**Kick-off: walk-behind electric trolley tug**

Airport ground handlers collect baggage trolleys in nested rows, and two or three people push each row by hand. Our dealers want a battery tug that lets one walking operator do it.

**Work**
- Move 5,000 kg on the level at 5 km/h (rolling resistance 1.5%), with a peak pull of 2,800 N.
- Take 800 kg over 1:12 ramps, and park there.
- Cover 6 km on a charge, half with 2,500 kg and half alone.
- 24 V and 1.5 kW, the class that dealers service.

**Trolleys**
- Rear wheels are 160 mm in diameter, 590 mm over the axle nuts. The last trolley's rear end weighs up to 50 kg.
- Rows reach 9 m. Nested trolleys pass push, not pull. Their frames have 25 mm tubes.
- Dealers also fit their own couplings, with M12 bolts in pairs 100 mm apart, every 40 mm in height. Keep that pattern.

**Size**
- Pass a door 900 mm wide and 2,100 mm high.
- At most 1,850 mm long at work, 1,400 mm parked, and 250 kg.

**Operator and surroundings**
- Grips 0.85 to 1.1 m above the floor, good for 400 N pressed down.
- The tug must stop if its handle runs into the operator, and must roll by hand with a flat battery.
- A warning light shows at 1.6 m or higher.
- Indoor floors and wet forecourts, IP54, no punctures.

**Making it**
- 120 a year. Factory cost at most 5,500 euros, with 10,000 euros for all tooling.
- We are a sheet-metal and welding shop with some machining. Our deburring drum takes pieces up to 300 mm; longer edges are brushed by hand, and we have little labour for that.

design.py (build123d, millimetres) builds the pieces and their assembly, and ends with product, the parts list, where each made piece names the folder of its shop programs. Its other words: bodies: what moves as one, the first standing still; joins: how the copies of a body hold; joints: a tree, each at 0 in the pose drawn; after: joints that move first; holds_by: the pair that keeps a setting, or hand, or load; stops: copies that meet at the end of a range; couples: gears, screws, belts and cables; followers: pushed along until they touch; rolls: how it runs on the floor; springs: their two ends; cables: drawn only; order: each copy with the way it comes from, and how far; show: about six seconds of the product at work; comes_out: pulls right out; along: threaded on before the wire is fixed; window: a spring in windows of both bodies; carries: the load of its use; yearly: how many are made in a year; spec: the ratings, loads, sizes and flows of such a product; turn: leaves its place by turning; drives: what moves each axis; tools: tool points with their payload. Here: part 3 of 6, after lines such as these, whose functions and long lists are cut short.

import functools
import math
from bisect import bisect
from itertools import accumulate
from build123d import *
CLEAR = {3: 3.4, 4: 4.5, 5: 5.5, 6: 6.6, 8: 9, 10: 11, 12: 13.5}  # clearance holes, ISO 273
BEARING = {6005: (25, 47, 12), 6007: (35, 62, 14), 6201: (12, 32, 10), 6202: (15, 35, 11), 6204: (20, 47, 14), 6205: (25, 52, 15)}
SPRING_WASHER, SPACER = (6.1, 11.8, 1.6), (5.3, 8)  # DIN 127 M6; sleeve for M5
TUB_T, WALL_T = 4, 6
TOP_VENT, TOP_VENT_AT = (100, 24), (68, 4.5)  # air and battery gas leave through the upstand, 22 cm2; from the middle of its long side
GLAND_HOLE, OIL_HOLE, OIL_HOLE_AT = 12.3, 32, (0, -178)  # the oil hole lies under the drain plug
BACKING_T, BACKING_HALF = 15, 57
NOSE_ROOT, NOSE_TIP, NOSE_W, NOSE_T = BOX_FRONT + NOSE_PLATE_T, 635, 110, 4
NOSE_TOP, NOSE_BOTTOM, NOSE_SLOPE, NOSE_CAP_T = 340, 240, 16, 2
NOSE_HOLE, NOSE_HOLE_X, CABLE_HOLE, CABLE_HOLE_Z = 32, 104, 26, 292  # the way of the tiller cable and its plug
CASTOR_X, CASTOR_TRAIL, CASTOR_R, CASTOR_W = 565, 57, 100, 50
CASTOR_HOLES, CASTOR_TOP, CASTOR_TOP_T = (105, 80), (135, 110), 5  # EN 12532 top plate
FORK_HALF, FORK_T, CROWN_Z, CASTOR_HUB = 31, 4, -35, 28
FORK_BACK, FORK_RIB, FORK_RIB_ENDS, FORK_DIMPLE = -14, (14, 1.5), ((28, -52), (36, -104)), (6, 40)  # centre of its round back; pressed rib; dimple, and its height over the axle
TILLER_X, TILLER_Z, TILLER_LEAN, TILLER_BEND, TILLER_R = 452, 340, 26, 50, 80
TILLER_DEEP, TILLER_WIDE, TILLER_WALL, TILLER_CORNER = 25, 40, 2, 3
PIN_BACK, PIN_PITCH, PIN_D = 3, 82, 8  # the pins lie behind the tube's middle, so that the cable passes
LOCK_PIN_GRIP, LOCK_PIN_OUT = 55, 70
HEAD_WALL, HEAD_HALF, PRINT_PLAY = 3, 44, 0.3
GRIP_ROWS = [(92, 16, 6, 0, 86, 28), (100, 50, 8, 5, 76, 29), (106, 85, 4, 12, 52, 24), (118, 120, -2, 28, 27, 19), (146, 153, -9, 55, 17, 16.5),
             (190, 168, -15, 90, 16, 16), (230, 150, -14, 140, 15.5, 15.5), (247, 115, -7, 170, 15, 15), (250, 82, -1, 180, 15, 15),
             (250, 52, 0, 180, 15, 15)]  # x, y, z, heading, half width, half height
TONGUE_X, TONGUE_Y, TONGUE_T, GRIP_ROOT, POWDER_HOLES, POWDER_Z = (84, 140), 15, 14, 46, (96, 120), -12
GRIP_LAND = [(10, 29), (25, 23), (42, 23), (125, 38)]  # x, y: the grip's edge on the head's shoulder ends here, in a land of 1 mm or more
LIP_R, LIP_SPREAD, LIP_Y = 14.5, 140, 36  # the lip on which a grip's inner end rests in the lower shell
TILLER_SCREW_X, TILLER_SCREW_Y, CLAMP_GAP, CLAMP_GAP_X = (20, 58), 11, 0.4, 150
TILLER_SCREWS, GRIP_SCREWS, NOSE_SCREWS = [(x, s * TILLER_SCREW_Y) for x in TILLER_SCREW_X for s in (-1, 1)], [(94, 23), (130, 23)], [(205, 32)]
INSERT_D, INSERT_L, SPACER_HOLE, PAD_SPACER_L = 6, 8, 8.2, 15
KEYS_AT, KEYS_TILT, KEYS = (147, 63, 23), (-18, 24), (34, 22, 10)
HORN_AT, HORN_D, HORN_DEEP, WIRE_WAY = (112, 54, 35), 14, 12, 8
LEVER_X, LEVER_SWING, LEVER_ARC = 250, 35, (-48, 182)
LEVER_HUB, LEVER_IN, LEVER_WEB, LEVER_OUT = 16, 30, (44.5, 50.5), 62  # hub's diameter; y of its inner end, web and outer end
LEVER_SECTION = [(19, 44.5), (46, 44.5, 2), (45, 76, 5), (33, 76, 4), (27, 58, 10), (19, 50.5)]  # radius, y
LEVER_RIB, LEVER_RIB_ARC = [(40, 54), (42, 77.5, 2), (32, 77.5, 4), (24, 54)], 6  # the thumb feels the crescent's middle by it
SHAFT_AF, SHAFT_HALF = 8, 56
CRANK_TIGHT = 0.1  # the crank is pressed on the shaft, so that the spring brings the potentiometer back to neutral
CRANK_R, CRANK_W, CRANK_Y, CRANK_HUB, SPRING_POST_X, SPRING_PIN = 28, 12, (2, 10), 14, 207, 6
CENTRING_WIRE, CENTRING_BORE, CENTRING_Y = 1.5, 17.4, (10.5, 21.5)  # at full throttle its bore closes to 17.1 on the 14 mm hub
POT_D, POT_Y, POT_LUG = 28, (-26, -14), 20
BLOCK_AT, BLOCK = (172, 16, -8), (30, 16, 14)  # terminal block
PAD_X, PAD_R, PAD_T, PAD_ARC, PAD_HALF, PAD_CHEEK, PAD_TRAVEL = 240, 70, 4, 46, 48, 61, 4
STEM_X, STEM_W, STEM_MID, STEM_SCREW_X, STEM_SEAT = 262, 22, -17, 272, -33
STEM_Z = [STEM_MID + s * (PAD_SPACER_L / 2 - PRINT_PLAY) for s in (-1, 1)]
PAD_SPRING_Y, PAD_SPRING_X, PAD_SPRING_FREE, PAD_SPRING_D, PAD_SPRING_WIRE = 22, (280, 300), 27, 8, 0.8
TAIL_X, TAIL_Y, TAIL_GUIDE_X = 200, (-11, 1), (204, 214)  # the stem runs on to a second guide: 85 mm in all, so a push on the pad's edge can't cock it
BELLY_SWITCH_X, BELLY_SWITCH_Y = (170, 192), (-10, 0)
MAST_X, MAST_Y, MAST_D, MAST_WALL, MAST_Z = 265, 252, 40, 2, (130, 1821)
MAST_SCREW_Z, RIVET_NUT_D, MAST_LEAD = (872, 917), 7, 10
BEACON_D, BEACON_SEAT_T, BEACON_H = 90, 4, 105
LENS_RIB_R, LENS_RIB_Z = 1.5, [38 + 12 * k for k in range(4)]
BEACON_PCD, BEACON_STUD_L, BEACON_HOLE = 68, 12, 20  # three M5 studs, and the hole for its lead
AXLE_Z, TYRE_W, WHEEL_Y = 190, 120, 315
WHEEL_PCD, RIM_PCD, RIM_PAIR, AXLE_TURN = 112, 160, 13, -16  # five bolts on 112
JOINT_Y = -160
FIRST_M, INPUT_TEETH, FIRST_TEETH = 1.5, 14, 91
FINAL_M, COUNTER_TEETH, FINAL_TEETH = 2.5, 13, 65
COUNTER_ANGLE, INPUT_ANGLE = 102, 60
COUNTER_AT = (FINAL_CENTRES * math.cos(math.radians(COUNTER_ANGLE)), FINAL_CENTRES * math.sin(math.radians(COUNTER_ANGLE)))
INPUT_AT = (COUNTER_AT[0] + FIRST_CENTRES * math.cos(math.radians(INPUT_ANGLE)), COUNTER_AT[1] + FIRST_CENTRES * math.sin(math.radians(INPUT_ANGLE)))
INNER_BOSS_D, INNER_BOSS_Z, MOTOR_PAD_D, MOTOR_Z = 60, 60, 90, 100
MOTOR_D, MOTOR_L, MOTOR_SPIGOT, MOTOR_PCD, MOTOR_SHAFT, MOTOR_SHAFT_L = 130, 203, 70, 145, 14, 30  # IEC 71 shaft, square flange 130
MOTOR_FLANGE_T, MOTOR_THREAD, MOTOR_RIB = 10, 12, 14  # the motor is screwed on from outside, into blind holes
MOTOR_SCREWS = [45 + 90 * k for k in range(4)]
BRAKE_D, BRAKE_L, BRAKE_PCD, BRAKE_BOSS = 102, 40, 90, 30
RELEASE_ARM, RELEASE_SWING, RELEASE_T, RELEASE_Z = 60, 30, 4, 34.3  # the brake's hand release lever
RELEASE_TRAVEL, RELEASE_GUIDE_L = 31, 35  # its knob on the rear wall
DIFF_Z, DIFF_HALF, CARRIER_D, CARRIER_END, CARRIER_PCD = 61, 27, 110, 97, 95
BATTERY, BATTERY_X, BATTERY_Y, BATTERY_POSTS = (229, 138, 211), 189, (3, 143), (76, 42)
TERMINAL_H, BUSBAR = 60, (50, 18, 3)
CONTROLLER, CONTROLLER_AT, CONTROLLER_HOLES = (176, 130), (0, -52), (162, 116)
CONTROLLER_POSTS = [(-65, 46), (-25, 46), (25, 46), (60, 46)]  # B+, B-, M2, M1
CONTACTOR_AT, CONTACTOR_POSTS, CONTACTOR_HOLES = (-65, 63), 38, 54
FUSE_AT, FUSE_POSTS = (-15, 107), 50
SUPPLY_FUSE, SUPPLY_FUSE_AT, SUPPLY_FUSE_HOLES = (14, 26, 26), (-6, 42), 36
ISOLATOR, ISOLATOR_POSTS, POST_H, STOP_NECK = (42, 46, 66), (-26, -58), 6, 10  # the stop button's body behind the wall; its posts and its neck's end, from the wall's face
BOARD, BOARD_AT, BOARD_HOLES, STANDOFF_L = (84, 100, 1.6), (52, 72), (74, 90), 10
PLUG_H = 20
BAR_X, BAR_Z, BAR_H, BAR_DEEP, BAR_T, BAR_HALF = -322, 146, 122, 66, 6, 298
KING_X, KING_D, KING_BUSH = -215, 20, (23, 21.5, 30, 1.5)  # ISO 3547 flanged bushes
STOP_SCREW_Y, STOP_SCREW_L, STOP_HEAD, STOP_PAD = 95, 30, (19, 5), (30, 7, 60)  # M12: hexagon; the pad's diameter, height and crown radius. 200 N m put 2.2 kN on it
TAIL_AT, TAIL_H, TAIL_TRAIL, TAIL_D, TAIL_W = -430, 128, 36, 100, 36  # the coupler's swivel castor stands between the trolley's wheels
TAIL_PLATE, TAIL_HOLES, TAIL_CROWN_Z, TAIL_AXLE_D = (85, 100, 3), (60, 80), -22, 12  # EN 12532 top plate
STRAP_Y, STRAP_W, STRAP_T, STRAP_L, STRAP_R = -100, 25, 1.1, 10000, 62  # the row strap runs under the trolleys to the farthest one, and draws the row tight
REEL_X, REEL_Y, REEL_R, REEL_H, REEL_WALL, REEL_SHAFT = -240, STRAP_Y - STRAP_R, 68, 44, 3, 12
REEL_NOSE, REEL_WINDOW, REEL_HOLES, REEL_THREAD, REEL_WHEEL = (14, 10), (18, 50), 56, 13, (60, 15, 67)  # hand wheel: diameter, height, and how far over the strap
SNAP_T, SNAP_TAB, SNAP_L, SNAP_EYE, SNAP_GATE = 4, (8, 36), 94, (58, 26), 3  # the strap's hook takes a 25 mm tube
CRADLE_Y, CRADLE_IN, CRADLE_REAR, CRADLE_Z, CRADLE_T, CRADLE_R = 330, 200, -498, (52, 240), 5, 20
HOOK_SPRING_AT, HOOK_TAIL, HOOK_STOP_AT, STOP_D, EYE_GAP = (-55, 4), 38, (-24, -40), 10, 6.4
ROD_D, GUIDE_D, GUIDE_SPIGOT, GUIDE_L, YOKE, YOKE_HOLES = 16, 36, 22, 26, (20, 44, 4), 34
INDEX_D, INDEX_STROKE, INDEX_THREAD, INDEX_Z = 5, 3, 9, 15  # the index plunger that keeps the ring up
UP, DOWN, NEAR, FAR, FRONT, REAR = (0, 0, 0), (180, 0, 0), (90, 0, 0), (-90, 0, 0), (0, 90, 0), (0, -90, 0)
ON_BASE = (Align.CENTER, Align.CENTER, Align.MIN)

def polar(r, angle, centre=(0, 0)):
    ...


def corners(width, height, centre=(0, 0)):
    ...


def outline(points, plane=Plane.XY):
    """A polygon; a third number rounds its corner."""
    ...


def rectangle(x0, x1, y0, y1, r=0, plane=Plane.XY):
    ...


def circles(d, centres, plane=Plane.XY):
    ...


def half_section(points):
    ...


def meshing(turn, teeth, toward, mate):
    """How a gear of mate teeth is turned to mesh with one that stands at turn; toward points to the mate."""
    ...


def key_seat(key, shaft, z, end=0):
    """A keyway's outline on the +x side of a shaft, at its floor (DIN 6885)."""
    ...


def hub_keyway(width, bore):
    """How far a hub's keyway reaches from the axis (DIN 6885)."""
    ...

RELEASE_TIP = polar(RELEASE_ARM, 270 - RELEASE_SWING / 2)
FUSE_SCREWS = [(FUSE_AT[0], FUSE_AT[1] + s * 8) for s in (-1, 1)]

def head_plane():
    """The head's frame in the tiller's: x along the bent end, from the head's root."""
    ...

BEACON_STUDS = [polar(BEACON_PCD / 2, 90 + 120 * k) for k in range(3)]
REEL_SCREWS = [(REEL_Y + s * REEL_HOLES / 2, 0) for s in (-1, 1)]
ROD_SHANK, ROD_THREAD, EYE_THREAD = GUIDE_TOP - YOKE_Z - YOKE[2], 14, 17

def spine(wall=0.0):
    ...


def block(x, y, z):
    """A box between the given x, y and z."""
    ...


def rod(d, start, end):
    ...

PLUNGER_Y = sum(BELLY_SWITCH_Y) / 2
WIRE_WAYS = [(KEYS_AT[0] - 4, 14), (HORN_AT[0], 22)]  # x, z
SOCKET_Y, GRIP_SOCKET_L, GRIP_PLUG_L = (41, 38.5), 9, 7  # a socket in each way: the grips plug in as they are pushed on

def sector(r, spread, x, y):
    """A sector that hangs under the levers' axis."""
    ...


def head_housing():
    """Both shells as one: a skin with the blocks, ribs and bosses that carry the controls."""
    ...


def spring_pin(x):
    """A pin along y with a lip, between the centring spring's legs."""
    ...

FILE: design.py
def make_upper_shell():
    """Its two posts hold the belly switch and the terminal block down in their pockets."""
    with BuildPart() as posts:
        add(block((BELLY_SWITCH_X[0] + 2, BELLY_SWITCH_X[0] + 7), BELLY_SWITCH_Y, (STEM_Z[1], 60)))
        add(block((BLOCK_AT[0] + 9, BLOCK_AT[0] + 13), (BLOCK_AT[1] - 6, BLOCK_AT[1] + 6), (BLOCK_AT[2] + BLOCK[2] / 2, 60)))
        add(spine(HEAD_WALL / 2), mode=Mode.INTERSECT)
    with BuildPart() as part:
        add(head_housing())
        split(bisect_by=Plane.XY, keep=Keep.TOP)
        add(posts.part)
    return part.part


def make_lower_shell():
    """Its edge stands back at the root, so that the screws squeeze the tube and the grips' tongues."""
    with BuildPart() as part:
        add(head_housing())
        split(bisect_by=Plane.XY, keep=Keep.BOTTOM)
        add(block((-10, CLAMP_GAP_X), (-50, 50), (-CLAMP_GAP, 1)), mode=Mode.SUBTRACT)
        add(block((SPRING_POST_X - 6, SPRING_POST_X + 6), CRANK_Y, (-2, 6)))
        revolve(spring_pin(SPRING_POST_X), Axis((SPRING_POST_X, 0, 0), (0, 1, 0)))
    return part.part


def keys_place(side=1):
    return Location((KEYS_AT[0], side * KEYS_AT[1], KEYS_AT[2]), (side * KEYS_TILT[0], KEYS_TILT[1], 0))


def grip_loft(wall=0):
    with BuildPart() as part:
        for k, (x, y, z, heading, wide, high) in enumerate(GRIP_ROWS):
            with BuildSketch(Plane((x, y, z), (*polar(1, 180 - heading), 0), (*polar(1, 90 - heading), 0))):
                Ellipse(wide + 0.01 - wall * (1.6 if k < 4 else 1), high - wall)
        loft()
    return part.part


@functools.cache
def make_far_grip():
    """A hollow loop that flows out of the head's shoulder. Its inner end rests in the lower shell, clear of the thumb lever."""
    with BuildPart() as room:
        add(grip_loft(HEAD_WALL))
        add(block((-10, 210), (-10, GRIP_ROOT), (-50, 50)), mode=Mode.SUBTRACT)
        add(block((210, 300), (-10, LEVER_OUT + 4), (-50, 50)), mode=Mode.SUBTRACT)
        with Locations(keys_place()):
            Box(KEYS[0] + 5, KEYS[1] + 5, 2 * KEYS[2] + 5, mode=Mode.SUBTRACT)
        add(rod(HORN_D + 5, (*HORN_AT[:2], HORN_AT[2] - HORN_DEEP - 6), (*HORN_AT[:2], 50)), mode=Mode.SUBTRACT)
    with BuildPart() as part:
        add(grip_loft())
        add(spine(-PRINT_PLAY), mode=Mode.SUBTRACT)
        extrude(outline([*GRIP_LAND, (GRIP_LAND[-1][0], 0), (GRIP_LAND[0][0], 0)]), HEAD_HALF, both=True, mode=Mode.SUBTRACT)
        add(room.part, mode=Mode.SUBTRACT)
        for x in POWDER_HOLES:
            add(rod(WIRE_WAY, (x, 20, POWDER_Z), (x, GRIP_ROOT + 4, POWDER_Z)), mode=Mode.SUBTRACT)
        add(block(TONGUE_X, (TONGUE_Y, GRIP_ROOT - 1), (-TONGUE_T / 2, TONGUE_T / 2)))
        extrude(circles(CLEAR[5], GRIP_SCREWS), TONGUE_T, both=True, mode=Mode.SUBTRACT)
        extrude(sector(LIP_R, LIP_SPREAD, LEVER_X, LIP_Y), GRIP_ROWS[-1][1] + 2 - LIP_Y, dir=(0, 1, 0))
        add(rod(LEVER_HUB + 2, (LEVER_X, LIP_Y, 0), (LEVER_X, LEVER_OUT + 0.4, 0)), mode=Mode.SUBTRACT)
        with Locations(keys_place()):
            Box(KEYS[0] + 0.2, KEYS[1] + 0.2, 2 * KEYS[2], mode=Mode.SUBTRACT)
        add(rod(HORN_D + 0.2, (*HORN_AT[:2], HORN_AT[2] - HORN_DEEP), (*HORN_AT[:2], 50)), mode=Mode.SUBTRACT)
        for (x, z), y in zip(WIRE_WAYS, (KEYS_AT[1], HORN_AT[1])):
            add(rod(WIRE_WAY, (x, 20, z), (x, y, z)), mode=Mode.SUBTRACT)
    return part.part


def make_near_grip():
    with BuildPart() as part:
        add(mirror(make_far_grip(), Plane.XZ, mode=Mode.PRIVATE))
    return part.part


def hexagon(across, plane):
    with BuildSketch(plane) as sketch:
        RegularPolygon(across / 2, 6, major_radius=False)
    return sketch.sketch


@functools.cache
def make_far_lever():
    """A crescent over the grip, for the thumb on either side of it. Its axis is y."""
    first, last = LEVER_ARC
    with BuildPart() as part:
        revolve(Rot(0, -first, 0) * outline(LEVER_SECTION), Axis((0, 0, 0), (0, -1, 0)), last - first)
        revolve(Rot(0, (LEVER_RIB_ARC - first - last) / 2, 0) * outline(LEVER_RIB), Axis((0, 0, 0), (0, -1, 0)), LEVER_RIB_ARC)
        inner, outer, top = LEVER_SECTION[0][0], LEVER_SECTION[1][0], LEVER_SECTION[2][1]
        for angle, reach in ((first, 12), (last, 14)):  # the thumb pads that close its ends
            with BuildSketch(Plane(Rot(0, -angle, 0) * Plane.XZ.offset(-LEVER_WEB[0]).location)):
                with Locations(((inner + outer) / 2 + 2, 0)):
                    Ellipse(reach - 1, reach - 3)
            pad = extrude(amount=LEVER_WEB[0] - top + 1, mode=Mode.PRIVATE)
            add(pad.fillet(4, pad.edges().sort_by(Axis.Y)[-1:]))
        add(rod(2 * inner + 4, (0, LEVER_WEB[0], 0), (0, LEVER_WEB[1], 0)))
        extrude(sector(LIP_R + 1, LIP_SPREAD + 2 * LEVER_SWING + 10, 0, LEVER_WEB[0]), LEVER_WEB[1] - LEVER_WEB[0], dir=(0, 1, 0), mode=Mode.SUBTRACT)  # the window for the grip's lip
        add(rod(LEVER_HUB, (0, LEVER_IN, 0), (0, LEVER_OUT, 0)))
        extrude(hexagon(SHAFT_AF + 0.2, Plane.XZ), -SHAFT_HALF - PRINT_PLAY, mode=Mode.SUBTRACT)
    return part.part


def make_near_lever():
    with BuildPart() as part:
        add(mirror(make_far_lever(), Plane.XZ, mode=Mode.PRIVATE))
    return part.part


def make_lever_shaft():
    with BuildPart() as part:
        extrude(hexagon(SHAFT_AF, Plane.XY), SHAFT_HALF, both=True)
    return part.part


def make_crank():
    """Its pin carries one leg of the centring spring away from the shell's pin; its arm meets the shells' stops."""
    with BuildPart() as part:
        add(rod(CRANK_HUB, (0, POT_Y[1] + 2 + PRINT_PLAY, 0), (0, LEVER_IN - PRINT_PLAY, 0)))
        with BuildSketch(Plane.XZ.offset(-CRANK_Y[0])):
            with Locations((-CRANK_R / 2, 0)):
                SlotCenterToCenter(CRANK_R, CRANK_W)
        extrude(amount=CRANK_Y[0] - CRANK_Y[1])
        revolve(spring_pin(-CRANK_R), Axis((-CRANK_R, 0, 0), (0, 1, 0)))
        extrude(hexagon(SHAFT_AF - CRANK_TIGHT, Plane.XZ), LEVER_IN, both=True, mode=Mode.SUBTRACT)
        for y, s in zip(CRANK_Y, SIDES):  # it grips under the arm only, and the hub's ends guide the shaft in
            extrude(hexagon(SHAFT_AF + 0.2, Plane.XZ.offset(-y)), LEVER_IN, dir=(0, s, 0), mode=Mode.SUBTRACT)
    return part.part


def make_pad_spring():
    with BuildPart() as part:
        with BuildSketch():
            Circle(PAD_SPRING_D / 2)
            Circle(PAD_SPRING_D / 2 - PAD_SPRING_WIRE, mode=Mode.SUBTRACT)
        extrude(amount=PAD_SPRING_X[1] - PAD_SPRING_X[0])
    return part.part


def make_belly_pad():
    """Wraps the head's end. Its stem and tail slide in the lower shell, where a sleeve in the slot ends its travel; the tail's end works the switch."""
    arc = lambda r: [polar(r, a, (PAD_X, 0)) for a in (-PAD_ARC, 0, PAD_ARC)]
    with BuildPart() as part:
        with BuildSketch(Plane.XZ) as side:
            with BuildLine():
                ThreePointArc(arc(PAD_R))
                ThreePointArc(arc(PAD_CHEEK))
                for end in (0, 2):
                    Line(arc(PAD_R)[end], arc(PAD_CHEEK)[end])
            make_face()
            fillet(side.vertices().group_by(Axis.X)[-1], 6)
        extrude(amount=PAD_HALF, both=True)
        fillet([e for e in part.edges().filter_by(Plane.XZ) if math.dist((e.center().X, e.center().Z), (PAD_X, 0)) > PAD_CHEEK + 1], 3)
        with BuildSketch(Plane.XZ):
            with Locations((PAD_X, 0)):
                Circle(PAD_R - PAD_T)
        extrude(amount=HEAD_HALF + 1, both=True, mode=Mode.SUBTRACT)
        inside = PAD_X + math.sqrt((PAD_R - PAD_T) ** 2 - STEM_Z[1] ** 2) + 0.2
        add(block((STEM_X, inside), (-STEM_W / 2, STEM_W / 2), STEM_Z))
        add(block((TAIL_X, STEM_X), TAIL_Y, STEM_Z))
        chamfer(part.faces().sort_by(Axis.X)[0].edges(), 1)
        for s in (-1, 1):
            add(rod(PAD_SPRING_D + 2, (PAD_SPRING_X[1], s * PAD_SPRING_Y, STEM_MID), (inside, s * PAD_SPRING_Y, STEM_MID)))
            add(rod(PAD_SPRING_D - 2.4, (PAD_SPRING_X[1] - 4, s * PAD_SPRING_Y, STEM_MID), (inside, s * PAD_SPRING_Y, STEM_MID)))
        with BuildSketch():
            with Locations((STEM_SCREW_X + PAD_TRAVEL / 2, 0)):
                RectangleRounded(SPACER[1] + PAD_TRAVEL, SPACER[1] + 2 * PRINT_PLAY, 3.9)
        extrude(amount=STEM_Z[0], mode=Mode.SUBTRACT)
    return part.part


# ---------------------------------------------------------------- bought parts

def turned(points):
    with BuildPart() as part:
        revolve(half_section(points), Axis.Z)
    return part.part


def ring(bore_d, outside, t):
    return turned([(bore_d, 0), (outside, 0), (outside, t), (bore_d, t)])


def socket_screw(d, length, head, key):
    top = max(p[1] for p in head)
    with BuildPart() as part:
        revolve(half_section([(0, -length), (d, -length, 0.5), *head, (0, top)]), Axis.Z)
        extrude(hexagon(key, Plane.XY.offset(top)), -0.5 * key, mode=Mode.SUBTRACT)
    return part.part


def cap_screw(d, length):
    """ISO 4762."""
    head, key = {3: (5.5, 2.5), 4: (7, 3), 5: (8.5, 4), 6: (10, 5), 8: (13, 6)}[d]
    return socket_screw(d, length, [(d, 0), (head, 0), (head, d, d / 10)], key)

def button_screw(d, length):
    """ISO 7380."""
    head, high, key = {5: (9.5, 2.75, 3), 6: (10.5, 3.3, 4)}[d]
    return socket_screw(d, length, [(d, 0), (head, 0), (head, 0.15 * high), (0.9 * head, 0.4 * high), (0.7 * head, 0.75 * high), (0.47 * head, high)], key)


def countersunk_screw(d, length):
    """ISO 10642."""
    return socket_screw(d, length, [(d, -0.62 * d), (2.24 * d, 0)], 5)


FLATS = {5: 8, 6: 10, 8: 13, 10: 16, 12: 18}


def hex_head(across, high):
    with BuildPart() as part:
        extrude(hexagon(across, Plane.XY), high)
        revolve(half_section([(0, 0), (1.2 * across, 0), (1.2 * across, high - 0.06 * across), (0.96 * across, high), (0, high)]), Axis.Z, mode=Mode.INTERSECT)
    return part.part


def hex_bolt(d, length):
    """ISO 4017, and ISO 4014 with its plain shank."""
    with BuildPart() as part:
        add(hex_head(FLATS[d], {6: 4, 8: 5.3, 10: 6.4, 12: 7.5}[d]))
        revolve(half_section([(0, -length), (d, -length, 0.6), (d, 0), (0, 0)]), Axis.Z)
    return part.part


def nut(d, high, across=None, collar=0):
    across = across or FLATS[d]
    with BuildPart() as part:
        add(hex_head(across, high))
        if collar:
            revolve(half_section([(0, high), (0.94 * across, high), (0.8 * across, collar), (0, collar)]), Axis.Z)
        Hole(d / 2)
    return part.part


def lock_nut(d):
    """ISO 7040."""
    high, collar = {5: (4.7, 6.2), 6: (5.2, 7), 8: (6.8, 9.2), 10: (8.4, 11.4), 12: (10.8, 14.4)}[d]
    return nut(d, high, collar=collar)


def pin(d, length):
    return turned([(0, 0), (d, 0, 0.6), (d, length, 0.6), (0, length)])


def raceway(d, wide):
    return [(d, 0.3 * wide), (d - 2, 0.4 * wide), (d - 2, 0.6 * wide), (d, 0.7 * wide)]


def inner_ring(number):
    d, outside, wide = BEARING[number]
    land = d + 0.32 * (outside - d)
    return turned([(d, 0, 0.5), (land, 0), *raceway(land, wide), (land, wide), (d, wide, 0.5)])


def outer_ring(number):
    """With the balls and seals."""
    d, outside, wide = BEARING[number]
    gap, race = d + 0.32 * (outside - d) + 0.1, outside - 0.28 * (outside - d)
    return turned([(gap, 0.3), (race, 0.3), (race, 0), (outside, 0, 0.5), (outside, wide, 0.5), (race, wide), (race, wide - 0.3), (gap, wide - 0.3), *raceway(gap, wide)[::-1]])


def lip_seal(shaft, outside, wide):
    return turned([(shaft + 2, 0), (outside, 0), (outside, wide), (outside - 3, wide), (outside - 3, 1.5), (shaft + 4, 1.5), (shaft + 4, wide - 1), (shaft + 0.02, wide - 2), (shaft + 0.02, wide - 3)])


def o_ring(bore_d, cord):
    with BuildPart() as part:
        Torus((bore_d + cord) / 2, cord / 2)
    return part.part


def parallel_key(key):
    """DIN 6885 A; it stands on z = 0, its length along y."""
    with BuildPart() as part:
        with BuildSketch():
            SlotOverall(key[2], key[0], rotation=90)
        extrude(amount=key[1])
    return part.part


def make_circlip():
    """DIN 472, 52 x 2."""
    with BuildPart() as part:
        with BuildSketch():
            Circle(55 / 2)
            Circle(46 / 2, mode=Mode.SUBTRACT)
            Rectangle(30, 10, align=(Align.MIN, Align.CENTER), mode=Mode.SUBTRACT)
        extrude(amount=2)
    return part.part


def make_e_clip():
    """DIN 6799, 10."""
    with BuildPart() as part:
        with BuildSketch():
            Circle(20 / 2)
            Circle(10 / 2, mode=Mode.SUBTRACT)
            Rectangle(12, 8.4, align=(Align.MIN, Align.CENTER), mode=Mode.SUBTRACT)
        extrude(amount=1.2)
    return part.part


def make_king_bush():
    """z = 0 is under its flange."""
    outside, length, flange_d, flange_t = KING_BUSH
    return turned([(KING_D + 0.03, flange_t - length), (outside + 0.04, flange_t - length, 0.5), (outside + 0.04, 0), (flange_d, 0), (flange_d, flange_t), (KING_D + 0.03, flange_t, 0.8)])


def extension_spring(wire, outside, length, pins, neck=5):
    """Along z, between the middles of two pins of these diameters that lie along y; each eye stands a neck off the coil."""
    first, last = ((outside - 2 * wire - d) / 2 for d in pins)
    with BuildPart() as part:
        with Locations((0, 0, outside / 2 + first - wire + neck)):
            add(ring(outside - 2 * wire, outside, length - outside - first - last + 2 * wire - 2 * neck))
        for z, way in ((first, 1), (length - last, -1)):
            with Locations(Location((0, 0, z), NEAR)):
                add(Pos(0, 0, -wire / 2) * ring(outside - 2 * wire, outside - 0.02, wire))
            with Locations((0, 0, z + way * (outside / 2 - wire / 2 + neck / 2))):
                Box(wire - 0.02, wire - 0.04, neck)
            with Locations((0, 0, z + way * (outside / 2 - wire / 2 + neck))):
                Box(outside - wire, wire - 0.02, wire - 0.02)
    return part.part


CENTRING_TIPS = [(SPRING_POST_X - LEVER_X - SPRING_PIN, y, s * (SPRING_PIN + CENTRING_WIRE) / 2) for s, y in ((-1, CENTRING_Y[0] + 0.8), (1, CENTRING_Y[1] - 0.8))]


def make_centring_spring():
    """About y. Its crossed legs pinch the shell's pin and the crank's, and hold the levers in the middle with 0.14 N m; at full throttle the wire bears 720 MPa."""
    with BuildPart() as part:
        add(Location((0, CENTRING_Y[0], 0), FAR) * ring(CENTRING_BORE, CENTRING_BORE + 2 * CENTRING_WIRE, CENTRING_Y[1] - CENTRING_Y[0]))
        for x, y, z in CENTRING_TIPS:
            add(rod(CENTRING_WIRE, (-math.sqrt((CENTRING_BORE + CENTRING_WIRE) ** 2 / 4 - z ** 2), y, z), (x, y, z)))
    return part.part


SPRING_NECK, ANCHOR_L, ANCHOR_NECK = 5.6, 16, CRADLE_T + EYE_GAP


def make_anchor_bolt():
    """A spring anchor M8: a thin nut locks it in the cradle's wall, and the neck keeps the spring's eye."""
    with BuildPart() as part:
        add(hex_bolt(8, ANCHOR_L))
        add(Pos(0, 0, -ANCHOR_NECK - 1) * ring(SPRING_NECK, 9, 2), mode=Mode.SUBTRACT)
    return part.part


def make_spring_dowel():
    """DIN 1469 C, 8 x 20: the neck keeps the spring's eye, and the three raised grooves grip in a drilled hole."""
    return turned([(0, 0), (8, 0, 0.6), (8, 4), (SPRING_NECK, 4), (SPRING_NECK, 6), (8, 6), (8, 20, 0.6), (0, 20)])


MOTOR_LEADS = [(MOTOR_L - 50, 18), (MOTOR_L - 22, 18)]  # z, y of its two lead bushes, which point forward (-x)
BRAKE_SCREWS = [polar(BRAKE_PCD / 2, 90 + 120 * k) for k in range(3)]
MOTOR_KEY = (5, 5, 18)
MOTOR_KEY_Z = (3 + MOTOR_KEY[2] / 2 - MOTOR_SHAFT_L, MOTOR_L + 2.5 + MOTOR_KEY[2] / 2)  # for the pinion and for the brake


def make_motor():
    """The stator with its end shields; z = 0 is the flange's face."""
    journal = 17.1
    with BuildPart() as part:
        revolve(half_section([(journal, -2.5), (MOTOR_SPIGOT - 0.03, -2.5, 0.5), (MOTOR_SPIGOT - 0.03, 0), (105, 0), (105, 5), (MOTOR_D, 12), (MOTOR_D, 26), (MOTOR_D - 2, 26),
                              (MOTOR_D - 2, MOTOR_L - 66), (MOTOR_D, MOTOR_L - 66), (MOTOR_D, MOTOR_L, 4), (journal, MOTOR_L), (journal, MOTOR_L - 14), (116, MOTOR_L - 14),
                              (116, MOTOR_L - 62), (92, MOTOR_L - 62), (92, 30), (110, 30), (110, 16), (journal, 16)]), Axis.Z)
        for z, y in MOTOR_LEADS:
            add(rod(18, (-58, y, z), (-74, y, z)))
        with BuildSketch():
            RectangleRounded(MOTOR_D, MOTOR_D, 12)
            Circle(MOTOR_SPIGOT / 2, mode=Mode.SUBTRACT)
            with Locations(*[polar(MOTOR_PCD / 2, a) for a in MOTOR_SCREWS]):
                Circle(CLEAR[6] / 2, mode=Mode.SUBTRACT)
        extrude(amount=MOTOR_FLANGE_T)
        extrude(circles(5, BRAKE_SCREWS, Plane.XY.offset(MOTOR_L)), -12, mode=Mode.SUBTRACT)
    return part.part


def make_motor_rotor():
    with BuildPart() as part:
        revolve(half_section([(0, -MOTOR_SHAFT_L), (MOTOR_SHAFT - 0.02, -MOTOR_SHAFT_L, 0.6), (MOTOR_SHAFT - 0.02, -2), (17, -2), (17, 16.1), (24, 16.1), (24, 20), (76, 20, 4), (76, 34), (90, 34),
                              (90, MOTOR_L - 66), (76, MOTOR_L - 66), (76, MOTOR_L - 52, 4), (48, MOTOR_L - 52), (48, MOTOR_L - 22), (24, MOTOR_L - 22), (24, MOTOR_L - 14.1),
                              (17, MOTOR_L - 14.1), (17, MOTOR_L + 1), (14, MOTOR_L + 1), (14, MOTOR_L + 22, 0.6), (0, MOTOR_L + 22)]), Axis.Z)
        for z in MOTOR_KEY_Z:
            extrude(key_seat(MOTOR_KEY, MOTOR_SHAFT, z), MOTOR_KEY[1], mode=Mode.SUBTRACT)
    return part.part


def make_brake():
    with BuildPart() as part:
        revolve(half_section([(24, 0), (BRAKE_D, 0), (BRAKE_D, BRAKE_L - 6, 1), (BRAKE_BOSS, BRAKE_L - 6), (BRAKE_BOSS, BRAKE_L - 1.4), (BRAKE_BOSS + 6, BRAKE_L - 1.4),
                              (BRAKE_BOSS + 6, BRAKE_L), (0, BRAKE_L), (0, 24), (24, 24), (24, 12.2), (78, 12.2), (78, 3.8), (24, 3.8)]), Axis.Z)
        extrude(circles(CLEAR[5], BRAKE_SCREWS), BRAKE_L, mode=Mode.SUBTRACT)
        add(rod(10, (-48, 0, 22), (-58, 0, 22)))
    return part.part


def make_brake_lever():
    """It turns a ball ramp inside the brake, which lifts the armature off the disc."""
    with BuildPart() as part:
        with BuildSketch(Plane.XY.offset(RELEASE_Z)):
            Circle(BRAKE_BOSS / 2 + 7)
            SlotCenterPoint(Vector(RELEASE_TIP) / 2, RELEASE_TIP, 12)
            Circle(BRAKE_BOSS / 2 + 0.1, mode=Mode.SUBTRACT)
            with Locations(RELEASE_TIP):
                Circle(4 / 2, mode=Mode.SUBTRACT)
        extrude(amount=RELEASE_T)
    return part.part


def make_release_guide():
    """z = 0 is the wall's outer face."""
    with BuildPart() as part:
        add(hex_head(17, 6))
        extrude(circles(12, [(0, 0)]), -RELEASE_GUIDE_L)
        Hole(6.1 / 2)
    return part.part


RELEASE_ROD_END = -RELEASE_GUIDE_L - RELEASE_TRAVEL - 3


def make_release_knob():
    """A quarter turn locks it where it stands; the wire is swaged in its collar."""
    return turned([(0, RELEASE_ROD_END), (8, RELEASE_ROD_END), (8, RELEASE_ROD_END + 3), (6, RELEASE_ROD_END + 3), (6, 6), (14, 6), (14, 20), (36, 24, 1.5), (36, 33, 3), (0, 33)])


def make_brake_disc():
    with BuildPart() as part:
        add(turned([(14.02, 1), (23, 1), (23, 4), (76, 4), (76, 12), (23, 12), (23, 20), (14.02, 20)]))
        extrude(rectangle(0, hub_keyway(MOTOR_KEY[0], MOTOR_SHAFT), -MOTOR_KEY[0] / 2, MOTOR_KEY[0] / 2), 20, mode=Mode.SUBTRACT)
    return part.part


def make_oil_plug():
    with BuildPart() as part:
        add(hex_head(13, 6))
        revolve(half_section([(0, -8), (10, -8, 0.6), (10, 0), (15, 0), (15, 1.5), (0, 1.5)]), Axis.Z)
    return part.part


def make_breather():
    with BuildPart() as part:
        add(hex_head(13, 4))
        revolve(half_section([(3, -8), (10, -8, 0.6), (10, 4), (11, 4), (8, 9), (0, 9), (0, 0), (3, 0)]), Axis.Z)
    return part.part


def make_castor_top():
    """z = 0 is the mounting face."""
    with BuildPart() as part:
        with BuildSketch():
            RectangleRounded(*CASTOR_TOP, 12)
            with GridLocations(*CASTOR_HOLES, 2, 2):
                Circle(CLEAR[10] / 2, mode=Mode.SUBTRACT)
        extrude(amount=-CASTOR_TOP_T)
        revolve(half_section([(0, -CASTOR_TOP_T), (98, -CASTOR_TOP_T), (98, -15, 3), (30, -15), (30, CROWN_Z - 0.1), (56, CROWN_Z - 0.1), (56, CROWN_Z - 4, 2), (0, CROWN_Z - 4)]), Axis.Z)
    return part.part


def make_castor_fork():
    """In the top plate's frame; the wheel trails toward +x. Its legs are pressed in one with the round back."""
    axle, crown, outside = (CASTOR_TRAIL, CASTOR_R - NOSE_BOTTOM), CROWN_Z, FORK_HALF + FORK_T
    back = FORK_BACK - outside - 1
    side = [(back, crown + 3), (back, -56, 30), (axle[0] - 22, axle[1] - 16, 14), (axle[0] + 18, axle[1] - 16, 14), (axle[0] + 14, -80, 80), (48, crown + 3)]
    with BuildPart() as part:
        with BuildSketch():
            with Locations((FORK_BACK + CASTOR_R, 0)):
                SlotCenterToCenter(2 * CASTOR_R, 2 * outside)
                SlotCenterToCenter(2 * CASTOR_R, 2 * FORK_HALF, mode=Mode.SUBTRACT)
        extrude(amount=-NOSE_BOTTOM)
        extrude(outline(side, Plane.XZ), CASTOR_W, both=True, mode=Mode.INTERSECT)
        revolve(half_section([(30.1, crown), (104, crown), (104, -19, 3), (90, -15.1), (30.1, -15.1)]), Axis.Z)
        extrude(outline([(20, -outside), (84, -outside, 14), (84, outside, 14), (20, outside)], Plane.XY.offset(crown)), FORK_T)
        for s in (-1, 1):
            with BuildSketch(Plane.XZ.offset(-s * outside)):
                SlotCenterPoint((Vector(FORK_RIB_ENDS[0]) + Vector(FORK_RIB_ENDS[1])) / 2, FORK_RIB_ENDS[1], FORK_RIB[0])
                with Locations((axle[0], axle[1] + FORK_DIMPLE[1])):
                    Circle(FORK_DIMPLE[0] / 2)
            extrude(amount=-s * FORK_RIB[1], taper=45)
            add(rod(18, (axle[0], s * CASTOR_HUB, axle[1]), (axle[0], s * FORK_HALF, axle[1])))
        extrude(circles(12.2, [axle], Plane.XZ), CASTOR_W, both=True, mode=Mode.SUBTRACT)
    return part.part


def make_castor_wheel():
    """The die-cast centre, with five spokes."""
    half, rim, (_, seat, wide) = CASTOR_W / 2, 76, BEARING[6201]
    with BuildPart() as part:
        side = [(26, 0), (26, CASTOR_HUB - wide), (seat - 0.02, CASTOR_HUB - wide), (seat - 0.02, CASTOR_HUB), (46, CASTOR_HUB), (52, half - 4), (2 * rim - 16, half - 8), (2 * rim - 12, half), (2 * rim, half)]
        revolve(half_section([(d, -z) for d, z in side[:0:-1]] + side[1:]), Axis.Z)
        for k in range(5):
            window = [(*polar(r, 72 * k + a), 4) for r, a in ((29, -15), (69, -18), (72, 0), (69, 18), (29, 15))]
            for s in (-1, 1):
                extrude(outline(window, Plane.XY.offset(s * 3)), half, dir=(0, 0, s), mode=Mode.SUBTRACT)
    return part.part


def make_castor_tyre():
    half = CASTOR_W / 2
    with BuildPart() as part:
        revolve(outline([(76, -half), (CASTOR_R, 1 - half, 8), (CASTOR_R, half - 1, 8), (76, half)], Plane.XZ), Axis.Z)
    return part.part


def make_lock_pin():
    """A ball lock pin; z = 0 bears on the socket's cheek."""
    return turned([(0, -LOCK_PIN_GRIP - 8), (PIN_D, -LOCK_PIN_GRIP - 8, 1), (PIN_D, 0), (17, 0), (17, 5, 1.5), (8, 5), (8, 7, 0.6), (0, 7)])


def make_battery():
    with BuildPart() as part:
        Box(*BATTERY[:2], BATTERY[2], align=ON_BASE)
        fillet(part.edges().filter_by(Axis.Z), 6)
        chamfer(part.edges().group_by(Axis.Z)[0], 2)
        with Locations((0, BATTERY_POSTS[1], BATTERY[2])), GridLocations(2 * BATTERY_POSTS[0], 0, 2, 1):
            Cylinder(9, POST_H, align=ON_BASE)
        extrude(circles(6, [(s * BATTERY_POSTS[0], BATTERY_POSTS[1]) for s in (-1, 1)], Plane.XY.offset(BATTERY[2] + POST_H)), -14, mode=Mode.SUBTRACT)
    return part.part


def power_unit(shapes, posts, holes):
    """A unit on the panel: its blocks, its M6 terminal posts and its fixing holes."""
    with BuildPart() as part:
        for solid in shapes:
            add(solid)
        extrude(circles(16, posts), TERMINAL_H)
        extrude(circles(6, posts, Plane.XY.offset(TERMINAL_H)), -14, mode=Mode.SUBTRACT)
        extrude(circles(CLEAR[5], holes), TERMINAL_H, mode=Mode.SUBTRACT)
    return part.part


FOOT_T, SIGNAL_AT = 7, (0, -40)


def make_controller():
    x, y = CONTROLLER[0] / 2, CONTROLLER[1] / 2
    fins = [block((14 - x, x - 14), (k - 2, k + 2), (40, 50)) for k in range(-22, 31, 10)]
    socket = block((SIGNAL_AT[0] - 18, SIGNAL_AT[0] + 18), (SIGNAL_AT[1] - 6, SIGNAL_AT[1] + 6), (40, 56))
    return power_unit([block((-x, x), (-y, y), (0, FOOT_T)), block((14 - x, x - 14), (3 - y, y - 3), (0, 42)), socket, *fins], CONTROLLER_POSTS, corners(*CONTROLLER_HOLES))


def make_contactor():
    return power_unit([block((-33, 33), (-12, 12), (0, FOOT_T)), block((-19, 19), (-30, 30), (0, 50))],
                      [(0, s * CONTACTOR_POSTS / 2) for s in (-1, 1)], [(s * CONTACTOR_HOLES / 2, 0) for s in (-1, 1)])


def make_main_fuse():
    return power_unit([block((-13, 13), (-36, 36), (0, FOOT_T)), block((7, 13), (-30, 30), (0, 54))], [(0, s * FUSE_POSTS / 2) for s in (-1, 1)], [(x - FUSE_AT[0], y - FUSE_AT[1]) for x, y in FUSE_SCREWS])


def make_supply_fuse():
    """A blade fuse in its holder."""
    wide, long, high = SUPPLY_FUSE
    with BuildPart() as part:
        with BuildSketch():
            RectangleRounded(wide, SUPPLY_FUSE_HOLES + 8, 3)
            with GridLocations(0, SUPPLY_FUSE_HOLES, 1, 2):
                Circle(CLEAR[3] / 2, mode=Mode.SUBTRACT)
        extrude(amount=BOARD[2])
        Box(wide, long, high, align=ON_BASE)
    return part.part


LUG_REACH, LUG_AXIS = 32, 5.5


def make_cable_lug():
    """For 25 mm2 and M6; the barrel points to +x."""
    with BuildPart() as part:
        extrude(outline([(-7, -7, 6), (14, -7), (14, 7), (-7, 7, 6)]), BUSBAR[2])
        add(rod(10.8, (12, 0, LUG_AXIS), (LUG_REACH, 0, LUG_AXIS)))
        Hole(6.4 / 2)
    return part.part


def make_terminal_boot():
    """It covers a lug and its post, and is pushed onto the bolt's head."""
    head = BUSBAR[2] + SPRING_WASHER[2]
    with BuildPart() as part:
        revolve(half_section([(0, 1 - POST_H), (26, 1 - POST_H), (26, 14, 3), (0, 14)]), Axis.Z)
        add(block((0, LUG_REACH + 2), (-9.5, 9.5), (1 - POST_H, 13)))
        revolve(half_section([(0, -POST_H), (22, -POST_H), (22, head + 0.5), (0, head + 0.5)]), Axis.Z, mode=Mode.SUBTRACT)
        add(block((0, LUG_REACH + 2), (-7.5, 7.5), (-POST_H, head + 0.5)), mode=Mode.SUBTRACT)
        add(block((10, LUG_REACH + 2), (-7.5, 7.5), (-POST_H, 11)), mode=Mode.SUBTRACT)
        extrude(hexagon(FLATS[6] - 0.2, Plane.XY), head + 4, mode=Mode.SUBTRACT)
    return part.part


def board_plug(ways):
    """A keyed Mini-Fit header with its plug and latch."""
    with BuildPart() as part:
        Box(2.1 * ways + 1.2, 9.6, PLUG_H, align=ON_BASE)
        with Locations((0, 5.5, 8)):
            Box(3.4, 1.6, 10, align=ON_BASE)
    return part.part


CONTROL_DEEP = 44


def control(front):
    """A unit for a 22.5 mm panel hole; z = 0 is the panel's face."""
    return turned([(0, -CONTROL_DEEP), (20, -CONTROL_DEEP, 1), (20, -16), (22, -16), (22, 0), *front])


def make_stop_button():
    """A battery disconnect: it is put in from behind the wall, whose face is z = 0."""
    high, wide, deep = ISOLATOR
    posts = Plane.XZ.offset(-wide / 2 - POST_H)
    with BuildPart() as part:
        add(block((-high / 2, high / 2), (-wide / 2, wide / 2), (-WALL_T - deep, -WALL_T)))
        revolve(half_section([(0, -WALL_T), (22, -WALL_T), (22, STOP_NECK, 1), (8, STOP_NECK), (8, STOP_NECK - 12), (0, STOP_NECK - 12)]), Axis.Z)
        extrude(circles(18, [(0, z) for z in ISOLATOR_POSTS], posts), POST_H)
        extrude(circles(6, [(0, z) for z in ISOLATOR_POSTS], posts), 14, mode=Mode.SUBTRACT)
    return part.part


def make_stop_cap():
    with BuildPart() as part:
        revolve(outline([(0, 0), (4, 0), (4, STOP_NECK), (9, STOP_NECK), (9, 22), (12, 22), (18, 27), (18, 38, 5), (0, 41)], Plane.XZ), Axis.Z)
    return part.part


def make_key_switch():
    return control([(28, 0), (28, 5, 2), (16, 5), (16, 7), (0, 7)])


def make_ignition_key():
    with BuildPart() as part:
        extrude(outline([(-4, 7), (4, 7), (4, 11), (10, 14, 3), (10, 28, 6), (-10, 28, 6), (-10, 14, 3), (-4, 11)], Plane.XZ), 2, both=True)
    return part.part


def make_speed_knob():
    return control([(36, 0), (36, 4, 1), (28, 4), (25, 24, 2), (0, 24)])


def make_charge_socket():
    return control([(32, 0), (32, 8, 1), (26, 8), (26, 14, 2), (0, 14)])


def make_horn():
    return control([(30, 0), (30, 10, 2), (8, 10), (8, 7), (0, 7)])


def make_battery_gauge():
    return turned([(0, -CONTROL_DEEP), (50, -CONTROL_DEEP, 2), (50, -18), (52, -18), (52, 0), (58, 0), (58, 7, 2), (48, 7), (48, 5), (0, 5)])


def make_vent():
    """A louvred plug for a 52.5 mm hole."""
    with BuildPart() as part:
        revolve(half_section([(46, -16), (52, -16), (52, 0), (62, 0), (62, 4, 1), (0, 4), (0, 2), (46, 2)]), Axis.Z)  # a filter mat lies behind the slats
        with BuildSketch():
            with GridLocations(0, 6, 1, 7):
                Rectangle(46, 3)
            Circle(22, mode=Mode.INTERSECT)
        extrude(amount=4, mode=Mode.SUBTRACT)
    return part.part


def make_top_vent():
    """A louvred filter that is bedded in the upstand; z = 0 is under its flange."""
    with BuildPart() as part:
        with BuildSketch():
            RectangleRounded(TOP_VENT[0] + 8, TOP_VENT[1] + 6, 5)
        extrude(amount=2)
        with BuildSketch():
            RectangleRounded(TOP_VENT[0] - 0.4, TOP_VENT[1] - 0.4, 3)
        extrude(amount=-6)
        with BuildSketch():
            with GridLocations(0, 5, 1, 4):
                Rectangle(TOP_VENT[0] - 8, 3)
        extrude(amount=6, both=True, mode=Mode.SUBTRACT)  # a filter mat lies behind the slats
    return part.part


def make_foot_liner():
    """An open insert for the tiller's foot, over whose round lip the cable bends; z = 0 is the tube's end."""
    deep, wide = TILLER_DEEP - 2 * TILLER_WALL, TILLER_WIDE - 2 * TILLER_WALL
    with BuildPart() as part:
        with BuildSketch():
            RectangleRounded(TILLER_DEEP, TILLER_WIDE, TILLER_CORNER)
        extrude(amount=-1.5)
        with BuildSketch():
            RectangleRounded(deep + 0.06, wide + 0.06, TILLER_CORNER - TILLER_WALL)
        extrude(amount=5)
        with BuildSketch(Plane.XY.offset(-1.5)):
            RectangleRounded(deep - 1.4, wide - 1.4, 2)
        extrude(amount=6.5, mode=Mode.SUBTRACT)
        fillet(part.faces().sort_by(Axis.Z)[0].inner_wires()[0].edges(), 1.2)
    return part.part


def make_tail_top():
    """z = 0 is the mounting face."""
    t, crown = TAIL_PLATE[2], TAIL_CROWN_Z
    with BuildPart() as part:
        with BuildSketch():
            RectangleRounded(*TAIL_PLATE[:2], 10)
            with GridLocations(*TAIL_HOLES, 2, 2):
                Circle(CLEAR[8] / 2, mode=Mode.SUBTRACT)
        extrude(amount=-t)
        revolve(half_section([(0, -t), (66, -t), (66, -10, 2), (20, -10), (20, crown - 0.1), (36, crown - 0.1), (36, crown - t, 1), (0, crown - t)]), Axis.Z)
    return part.part


def make_tail_fork():
    """With its axle, in the top plate's frame; the wheel trails toward +x."""
    (x, z), crown, inside, t = (TAIL_TRAIL, TAIL_D / 2 - TAIL_H), TAIL_CROWN_Z, TAIL_W / 2 + 2, TAIL_PLATE[2]
    with BuildPart() as part:
        revolve(half_section([(20.1, crown), (70, crown), (70, -13, 2), (62, -10.1), (20.1, -10.1)]), Axis.Z)
        extrude(outline([(15, -inside - t), (56, -inside - t, 3), (56, inside + t, 3), (15, inside + t)], Plane.XY.offset(crown)), t)
        for s in (-1, 1):
            extrude(outline([(-26, crown + 2), (x - 12, z - 12, 9), (x + 14, z - 12, 9), (52, crown + 2)], Plane.XZ.offset(-s * inside)), t, dir=(0, s, 0))
            add(Location((x, s * (inside + t), z), FAR if s > 0 else NEAR) * hex_head(FLATS[8], 5))
        add(rod(TAIL_AXLE_D, (x, -inside, z), (x, inside, z)))
    return part.part


def make_tail_wheel():
    half, hub, bore_d = TAIL_W / 2, TAIL_W / 2 + 1.8, TAIL_AXLE_D + 0.1
    side = [(bore_d / 2, hub), (14, hub), (14, half - 6), (34, half - 6), (36, half), (TAIL_D / 2, half, 6)]
    with BuildPart() as part:
        revolve(outline(side + [(p[0], -p[1], *p[2:]) for p in side[::-1]], Plane.XZ), Axis.Z)
    return part.part


def make_stop_screw():
    """M12, with a crowned polyamide pad; z = 0 is under its hexagon."""
    (d, high, crown), top = STOP_PAD, STOP_HEAD[1] + STOP_PAD[1]
    with BuildPart() as part:
        with Locations((0, 0, top - crown)):
            Sphere(crown)
        extrude(circles(d, [(0, 0)], Plane.XY.offset(STOP_HEAD[1])), 2 * high, mode=Mode.INTERSECT)
        extrude(hexagon(STOP_HEAD[0], Plane.XY), STOP_HEAD[1])
        revolve(half_section([(0, -STOP_SCREW_L), (12, -STOP_SCREW_L, 0.6), (12, 0), (0, 0)]), Axis.Z)
    return part.part


REEL_FOOT = BAR_X + BAR_T - REEL_X
REEL_MOUTH = REEL_FOOT - REEL_NOSE[1]


def make_strap_reel():
    """The case, about its spool's axis. Its foot lies on the crossbar's web, so that the strap's pull seats it; its nose leads the strap through."""
    half, room = REEL_H / 2, REEL_H / 2 - REEL_WALL
    lane = lambda wide: (STRAP_R - wide / 2, STRAP_R + wide / 2)
    with BuildPart() as part:
        with BuildSketch():
            Circle(REEL_R)
            add(rectangle(REEL_FOOT, 0, -REEL_HOLES / 2 - 10, STRAP_R + REEL_NOSE[0] / 2 + 5, 3))
            add(rectangle(REEL_MOUTH, 0, *lane(REEL_NOSE[0]), 2))
        extrude(amount=half, both=True)
        Cylinder(REEL_R - REEL_WALL, 2 * room, mode=Mode.SUBTRACT)
        Hole(REEL_SHAFT / 2 + 0.05)
        extrude(rectangle(REEL_MOUTH, 0, *lane(3)), STRAP_W / 2 + 1, both=True, mode=Mode.SUBTRACT)
        extrude(rectangle(REEL_MOUTH, REEL_MOUTH + SNAP_TAB[0] + 1, *lane(SNAP_T + 0.4)), SNAP_TAB[1] / 2 + 0.2, both=True, mode=Mode.SUBTRACT)
        extrude(circles(8, [(y - REEL_Y, z) for y, z in REEL_SCREWS], Plane.YZ.offset(REEL_FOOT)), REEL_THREAD, mode=Mode.SUBTRACT)
    return part.part


def make_strap_spool():
    """With the wound strap. A spring rewinds it; the hand wheel draws the strap taut against a pawl, and frees it when turned back. Spring and pawl"""
    (d, high, over), room, flange = REEL_WHEEL, REEL_H / 2 - REEL_WALL - 0.1, STRAP_W / 2 + 3
    coil = [(REEL_SHAFT, room), (24, room), (24, flange), (2 * STRAP_R, flange)]
    with BuildPart() as part:
        revolve(half_section([(0, -REEL_H / 2), (REEL_SHAFT, -REEL_H / 2), *[(a, -z) for a, z in coil], *coil[::-1], (REEL_SHAFT, over), (d, over, 2), (d, over + high, 3), (0, over + high)]), Axis.Z)
        extrude(circles(18, [polar(d / 2 + 3, 60 * k) for k in range(6)], Plane.XY.offset(over)), high, mode=Mode.SUBTRACT)
    return part.part


def make_strap_hook():
    """A flat snap hook, its gate shut. It parks with its tab in the reel's mouth, which is x = 0."""
    (long, wide), (eye_l, eye_w), half = SNAP_TAB, SNAP_EYE, REEL_H / 2
    eye = half - eye_w / 2 + eye_l / 2 - SNAP_L
    with BuildPart() as part:
        with BuildSketch(Plane.XZ):
            add(outline([(0, -half, 2), (0, half, 2), (-SNAP_L, half, half - 1), (-SNAP_L, -half, half - 1)]))
            add(rectangle(-long, long, -wide / 2, wide / 2, 3))
            SlotOverall(STRAP_W + 2, 4, rotation=90, mode=Mode.SUBTRACT)
            with Locations((eye, 0)):
                SlotOverall(eye_l, eye_w, mode=Mode.SUBTRACT)
            with Locations((eye, eye_w / 2 + SNAP_GATE)):
                Rectangle(eye_l - eye_w, half, align=(Align.CENTER, Align.MIN), mode=Mode.SUBTRACT)
        extrude(amount=SNAP_T / 2, both=True)
    return part.part


INDEX_COLLAR = (7, -5.5, -4)  # diameter, and its faces with the pin drawn back


def make_index_plunger():
    """M10 x 1; z = 0 bears on the ring guide."""
    with BuildPart() as part:
        add(hex_head(12, 5))
        revolve(half_section([(0, -INDEX_THREAD), (10, -INDEX_THREAD, 0.5), (10, 8), (0, 8)]), Axis.Z)
        Hole(INDEX_D / 2 + 0.05)
        extrude(circles(INDEX_COLLAR[0] + 0.2, [(0, 0)], Plane.XY.offset(INDEX_COLLAR[2])), -INDEX_THREAD, mode=Mode.SUBTRACT)
    return part.part


def make_index_pin():
    """With its knob. Its spring holds it on the pull rod until the rod's neck comes up."""
    tip, knob = (ROD_D - GUIDE_D) / 2, 8 + INDEX_STROKE
    d, low, high = INDEX_COLLAR
    return turned([(0, tip), (INDEX_D, tip, 0.3), (INDEX_D, low), (d, low), (d, high), (INDEX_D, high), (INDEX_D, knob), (12, knob), (12, knob + 7), (21, knob + 11, 1), (21, knob + 17, 2), (0, knob + 17)])


def make_grip_socket():
    """z = 0 is its mouth."""
    return turned([(0, -GRIP_SOCKET_L), (WIRE_WAY - 0.1, -GRIP_SOCKET_L, 0.5), (WIRE_WAY - 0.1, 0), (5.1, 0, 0.6), (5.1, -6), (0, -6)])


def make_grip_plug():
    return turned([(0, -5.5), (5, -5.5, 0.6), (5, 0), (WIRE_WAY - 0.1, 0), (WIRE_WAY - 0.1, GRIP_PLUG_L, 0.5), (0, GRIP_PLUG_L)])


def make_mast_plug():
    """A ribbed insert for tube 40 x 2; the beacon's lead passes it."""
    inside = MAST_D - 2 * MAST_WALL
    with BuildPart() as part:
        revolve(half_section([(0, -4), (MAST_D, -4, 1), (MAST_D, 0), (inside + 0.06, 0), (inside + 0.06, 14, 1), (inside - 4, 14), (inside - 4, 0), (0, 0)]), Axis.Z)
        extrude(circles(5.4, [(0, MAST_LEAD)]), -4, mode=Mode.SUBTRACT)
    return part.part


def make_rivet_nut():
    """M5; z = 0 is under its flange."""
    return turned([(5, -11), (RIVET_NUT_D, -11, 0.4), (RIVET_NUT_D, 0), (10, 0), (10, 1), (5.6, 1), (5.6, -4), (5, -4)])  # setting swells it behind the wall


ADJUSTER_HEAD, ADJUSTER_L, ADJUSTER_OUT = 8, 20, 8  # it is set 5 mm in or 7 mm out from here


def make_cable_adjuster():
    """M6; a Bowden sheath seats in its head."""
    with BuildPart() as part:
        add(hex_head(8, ADJUSTER_HEAD))
        extrude(circles(6, [(0, 0)]), -ADJUSTER_L)
        Hole(2.6 / 2)
        extrude(circles(5.2, [(0, 0)], Plane.XY.offset(ADJUSTER_HEAD)), 2 - ADJUSTER_HEAD, mode=Mode.SUBTRACT)
    return part.part


def make_gland():
    with BuildPart() as part:
        add(hex_head(15, 3.5))
        revolve(half_section([(0, -8), (12, -8), (12, 5.5), (16.7, 5.5), (16.7, 16), (12, 22), (0, 22)]), Axis.Z)
        Hole(6 / 2)
    return part.part


def make_beacon_base():
    with BuildPart() as part:
        revolve(half_section([(0, 0), (BEACON_D, 0), (BEACON_D, 5), (BEACON_D - 8, 5), (BEACON_D - 8, 8), (BEACON_D - 6, 8), (BEACON_D - 8, 12), (BEACON_D - 8, 14), (30, 14), (30, 70, 3), (0, 70)]), Axis.Z)
        extrude(circles(5, BEACON_STUDS), -BEACON_STUD_L)
    return part.part


def make_beacon_lens():
    r, dome = BEACON_D / 2, 34
    with BuildPart() as part:
        revolve(outline([(r - 4, 5), (r, 5), (r - 1, 24, 3), (dome + 1, 28, 3), (dome - 1, BEACON_H, 22), (0, BEACON_H), (0, BEACON_H - 3), (dome - 4, BEACON_H - 3, 19), (dome - 2, 25), (r - 4, 21), (r - 4, 12), (r - 3, 8), (r - 4, 8)], Plane.XZ), Axis.Z)
        revolve(circles(2 * LENS_RIB_R, [(dome + 1 - 2 * z / BEACON_H, z) for z in LENS_RIB_Z], Plane.XZ), Axis.Z)
    return part.part


def make_pull_ring():
    """Eye bolt, DIN 580 M10."""
    with BuildPart() as part:
        revolve(half_section([(0, -EYE_THREAD), (10, -EYE_THREAD, 0.8), (10, 0), (25, 0), (25, 3), (16, 9), (0, 9)]), Axis.Z)
        with Locations(Location((0, 0, 23), FRONT)):
            Torus(17.5, 5)
    return part.part


def make_throttle_pot():
    """A hollow-shaft potentiometer's case, about y."""
    with BuildPart() as part:
        add(rod(POT_D, (0, POT_Y[0], 0), (0, POT_Y[1], 0)))
        add(block((0, POT_LUG), POT_Y, (-3, 3)))
        add(rod(14.2, (0, POT_Y[0], 0), (0, POT_Y[1], 0)), mode=Mode.SUBTRACT)
    return part.part


def make_throttle_rotor():
    with BuildPart() as part:
        add(rod(14, (0, PRINT_PLAY - LEVER_IN, 0), (0, POT_Y[1] + 2, 0)))
        extrude(hexagon(SHAFT_AF + 0.1, Plane.XZ), LEVER_IN, mode=Mode.SUBTRACT)
    return part.part


def make_belly_switch():
    with BuildPart() as part:
        add(block(BELLY_SWITCH_X, BELLY_SWITCH_Y, STEM_Z))
        add(rod(5.2, (BELLY_SWITCH_X[1] - 9 - PAD_TRAVEL, PLUNGER_Y, STEM_MID), (BELLY_SWITCH_X[1], PLUNGER_Y, STEM_MID)), mode=Mode.SUBTRACT)
    return part.part


def make_belly_plunger():
    with BuildPart() as part:
        add(rod(5, (BELLY_SWITCH_X[1] - 8, PLUNGER_Y, STEM_MID), (TAIL_X, PLUNGER_Y, STEM_MID)))
    return part.part


def make_terminal_block():
    with BuildPart() as part:
        Box(*BLOCK)
    return part.part


def make_key_pad():
    """Two sealed keys; z = 0 is its face."""
    with BuildPart() as part:
        Box(*KEYS, align=(Align.CENTER, Align.CENTER, Align.MAX))
        with BuildSketch():
            with GridLocations(0, KEYS[1] / 2, 1, 2):
                SlotOverall(KEYS[0] - 2, KEYS[1] / 2 - 2.5)
        extrude(amount=5)
        fillet(part.edges().group_by(Axis.Z)[-1], 2)
    return part.part


def make_horn_key():
    return turned([(0, -HORN_DEEP), (HORN_D, -HORN_DEEP), (HORN_D, 3), (HORN_D + 4, 3), (HORN_D + 4, 9, 2), (0, 9)])


def make_insert():
    return turned([(5, -INSERT_L), (INSERT_D, -INSERT_L), (INSERT_D, 0), (5, 0)])


def weld_stud(d, length):
    """ISO 13918, with its weld collar."""
    return turned([(0, 0), (d + 1.5, 0), (d + 1.5, 0.8), (d, 0.8), (d, length, 0.6), (0, length)])


def make_board_spacer():
    with BuildPart() as part:
        extrude(hexagon(5.5, Plane.XY), STANDOFF_L)
        extrude(circles(3, [(0, 0)]), -5)
        extrude(circles(3, [(0, 0)], Plane.XY.offset(STANDOFF_L)), -7, mode=Mode.SUBTRACT)
    return part.part

def make_floor_plug():
    return turned([(0, -2), (OIL_HOLE + 6, -2), (OIL_HOLE + 6, 0), (OIL_HOLE + 0.6, 0), (OIL_HOLE + 0.6, TUB_T + 2, 1), (OIL_HOLE - 5, TUB_T + 2), (OIL_HOLE - 5, 0), (0, 0)])


def make_nose_grommet():
    """An open grommet; z = 0 is the sheet's upper face."""
    return turned([(NOSE_HOLE - 6, -NOSE_T - 2), (NOSE_HOLE + 0.6, -NOSE_T - 2, 1), (NOSE_HOLE + 0.6, 0), (NOSE_HOLE + 6, 0), (NOSE_HOLE + 6, 2, 1), (NOSE_HOLE - 6, 2, 1)])


def make_grommet():
    """Slit, so that it goes round the cable behind the plug."""
    deep = BACKING_T + WALL_T
    return turned([(6, -2), (CABLE_HOLE + 6, -2), (CABLE_HOLE + 6, 0), (CABLE_HOLE + 0.6, 0), (CABLE_HOLE + 0.6, deep, 1), (12, deep), (12, 2), (6, 2)])


# ---------------------------------------------------------------- places

SIDES = (-1, 1)
GEARBOX = Plane((0, JOINT_Y, AXLE_Z), (-1, 0, 0), (0, 1, 0)).location
COUNTER_TURN = meshing(AXLE_TURN, FINAL_TEETH, COUNTER_ANGLE, COUNTER_TEETH)
INPUT_TURN = meshing(COUNTER_TURN, FIRST_TEETH, INPUT_ANGLE, INPUT_TEETH)
DIFF = GEARBOX * Rot(0, 0, AXLE_TURN)
COUNTER = GEARBOX * Location((*COUNTER_AT, 0), (0, 0, COUNTER_TURN))
INPUT = GEARBOX * Location((*INPUT_AT, 0), (0, 0, INPUT_TURN))
MOTOR = GEARBOX * Pos(*INPUT_AT, MOTOR_Z)
PINIONS = [DIFF * Location((0, 0, DIFF_Z), way) for way in (FAR, NEAR)]
SIDE_GEARS = [DIFF * Location((0, 0, DIFF_Z), way) for way in ((0, 180, 0), UP)]
NOSE = Location((NOSE_ROOT, 0, NOSE_TOP), (0, NOSE_SLOPE, 0))
CASTOR = Pos(CASTOR_X, 0, NOSE_BOTTOM)
CASTOR_AXLE = Location((CASTOR_X + CASTOR_TRAIL, 0, CASTOR_R), NEAR)
TILLER = Location((TILLER_X, 0, TILLER_Z), (0, TILLER_LEAN, 0))
HEAD = TILLER * head_plane().location
LEVERS = HEAD * Pos(LEVER_X, 0, 0)
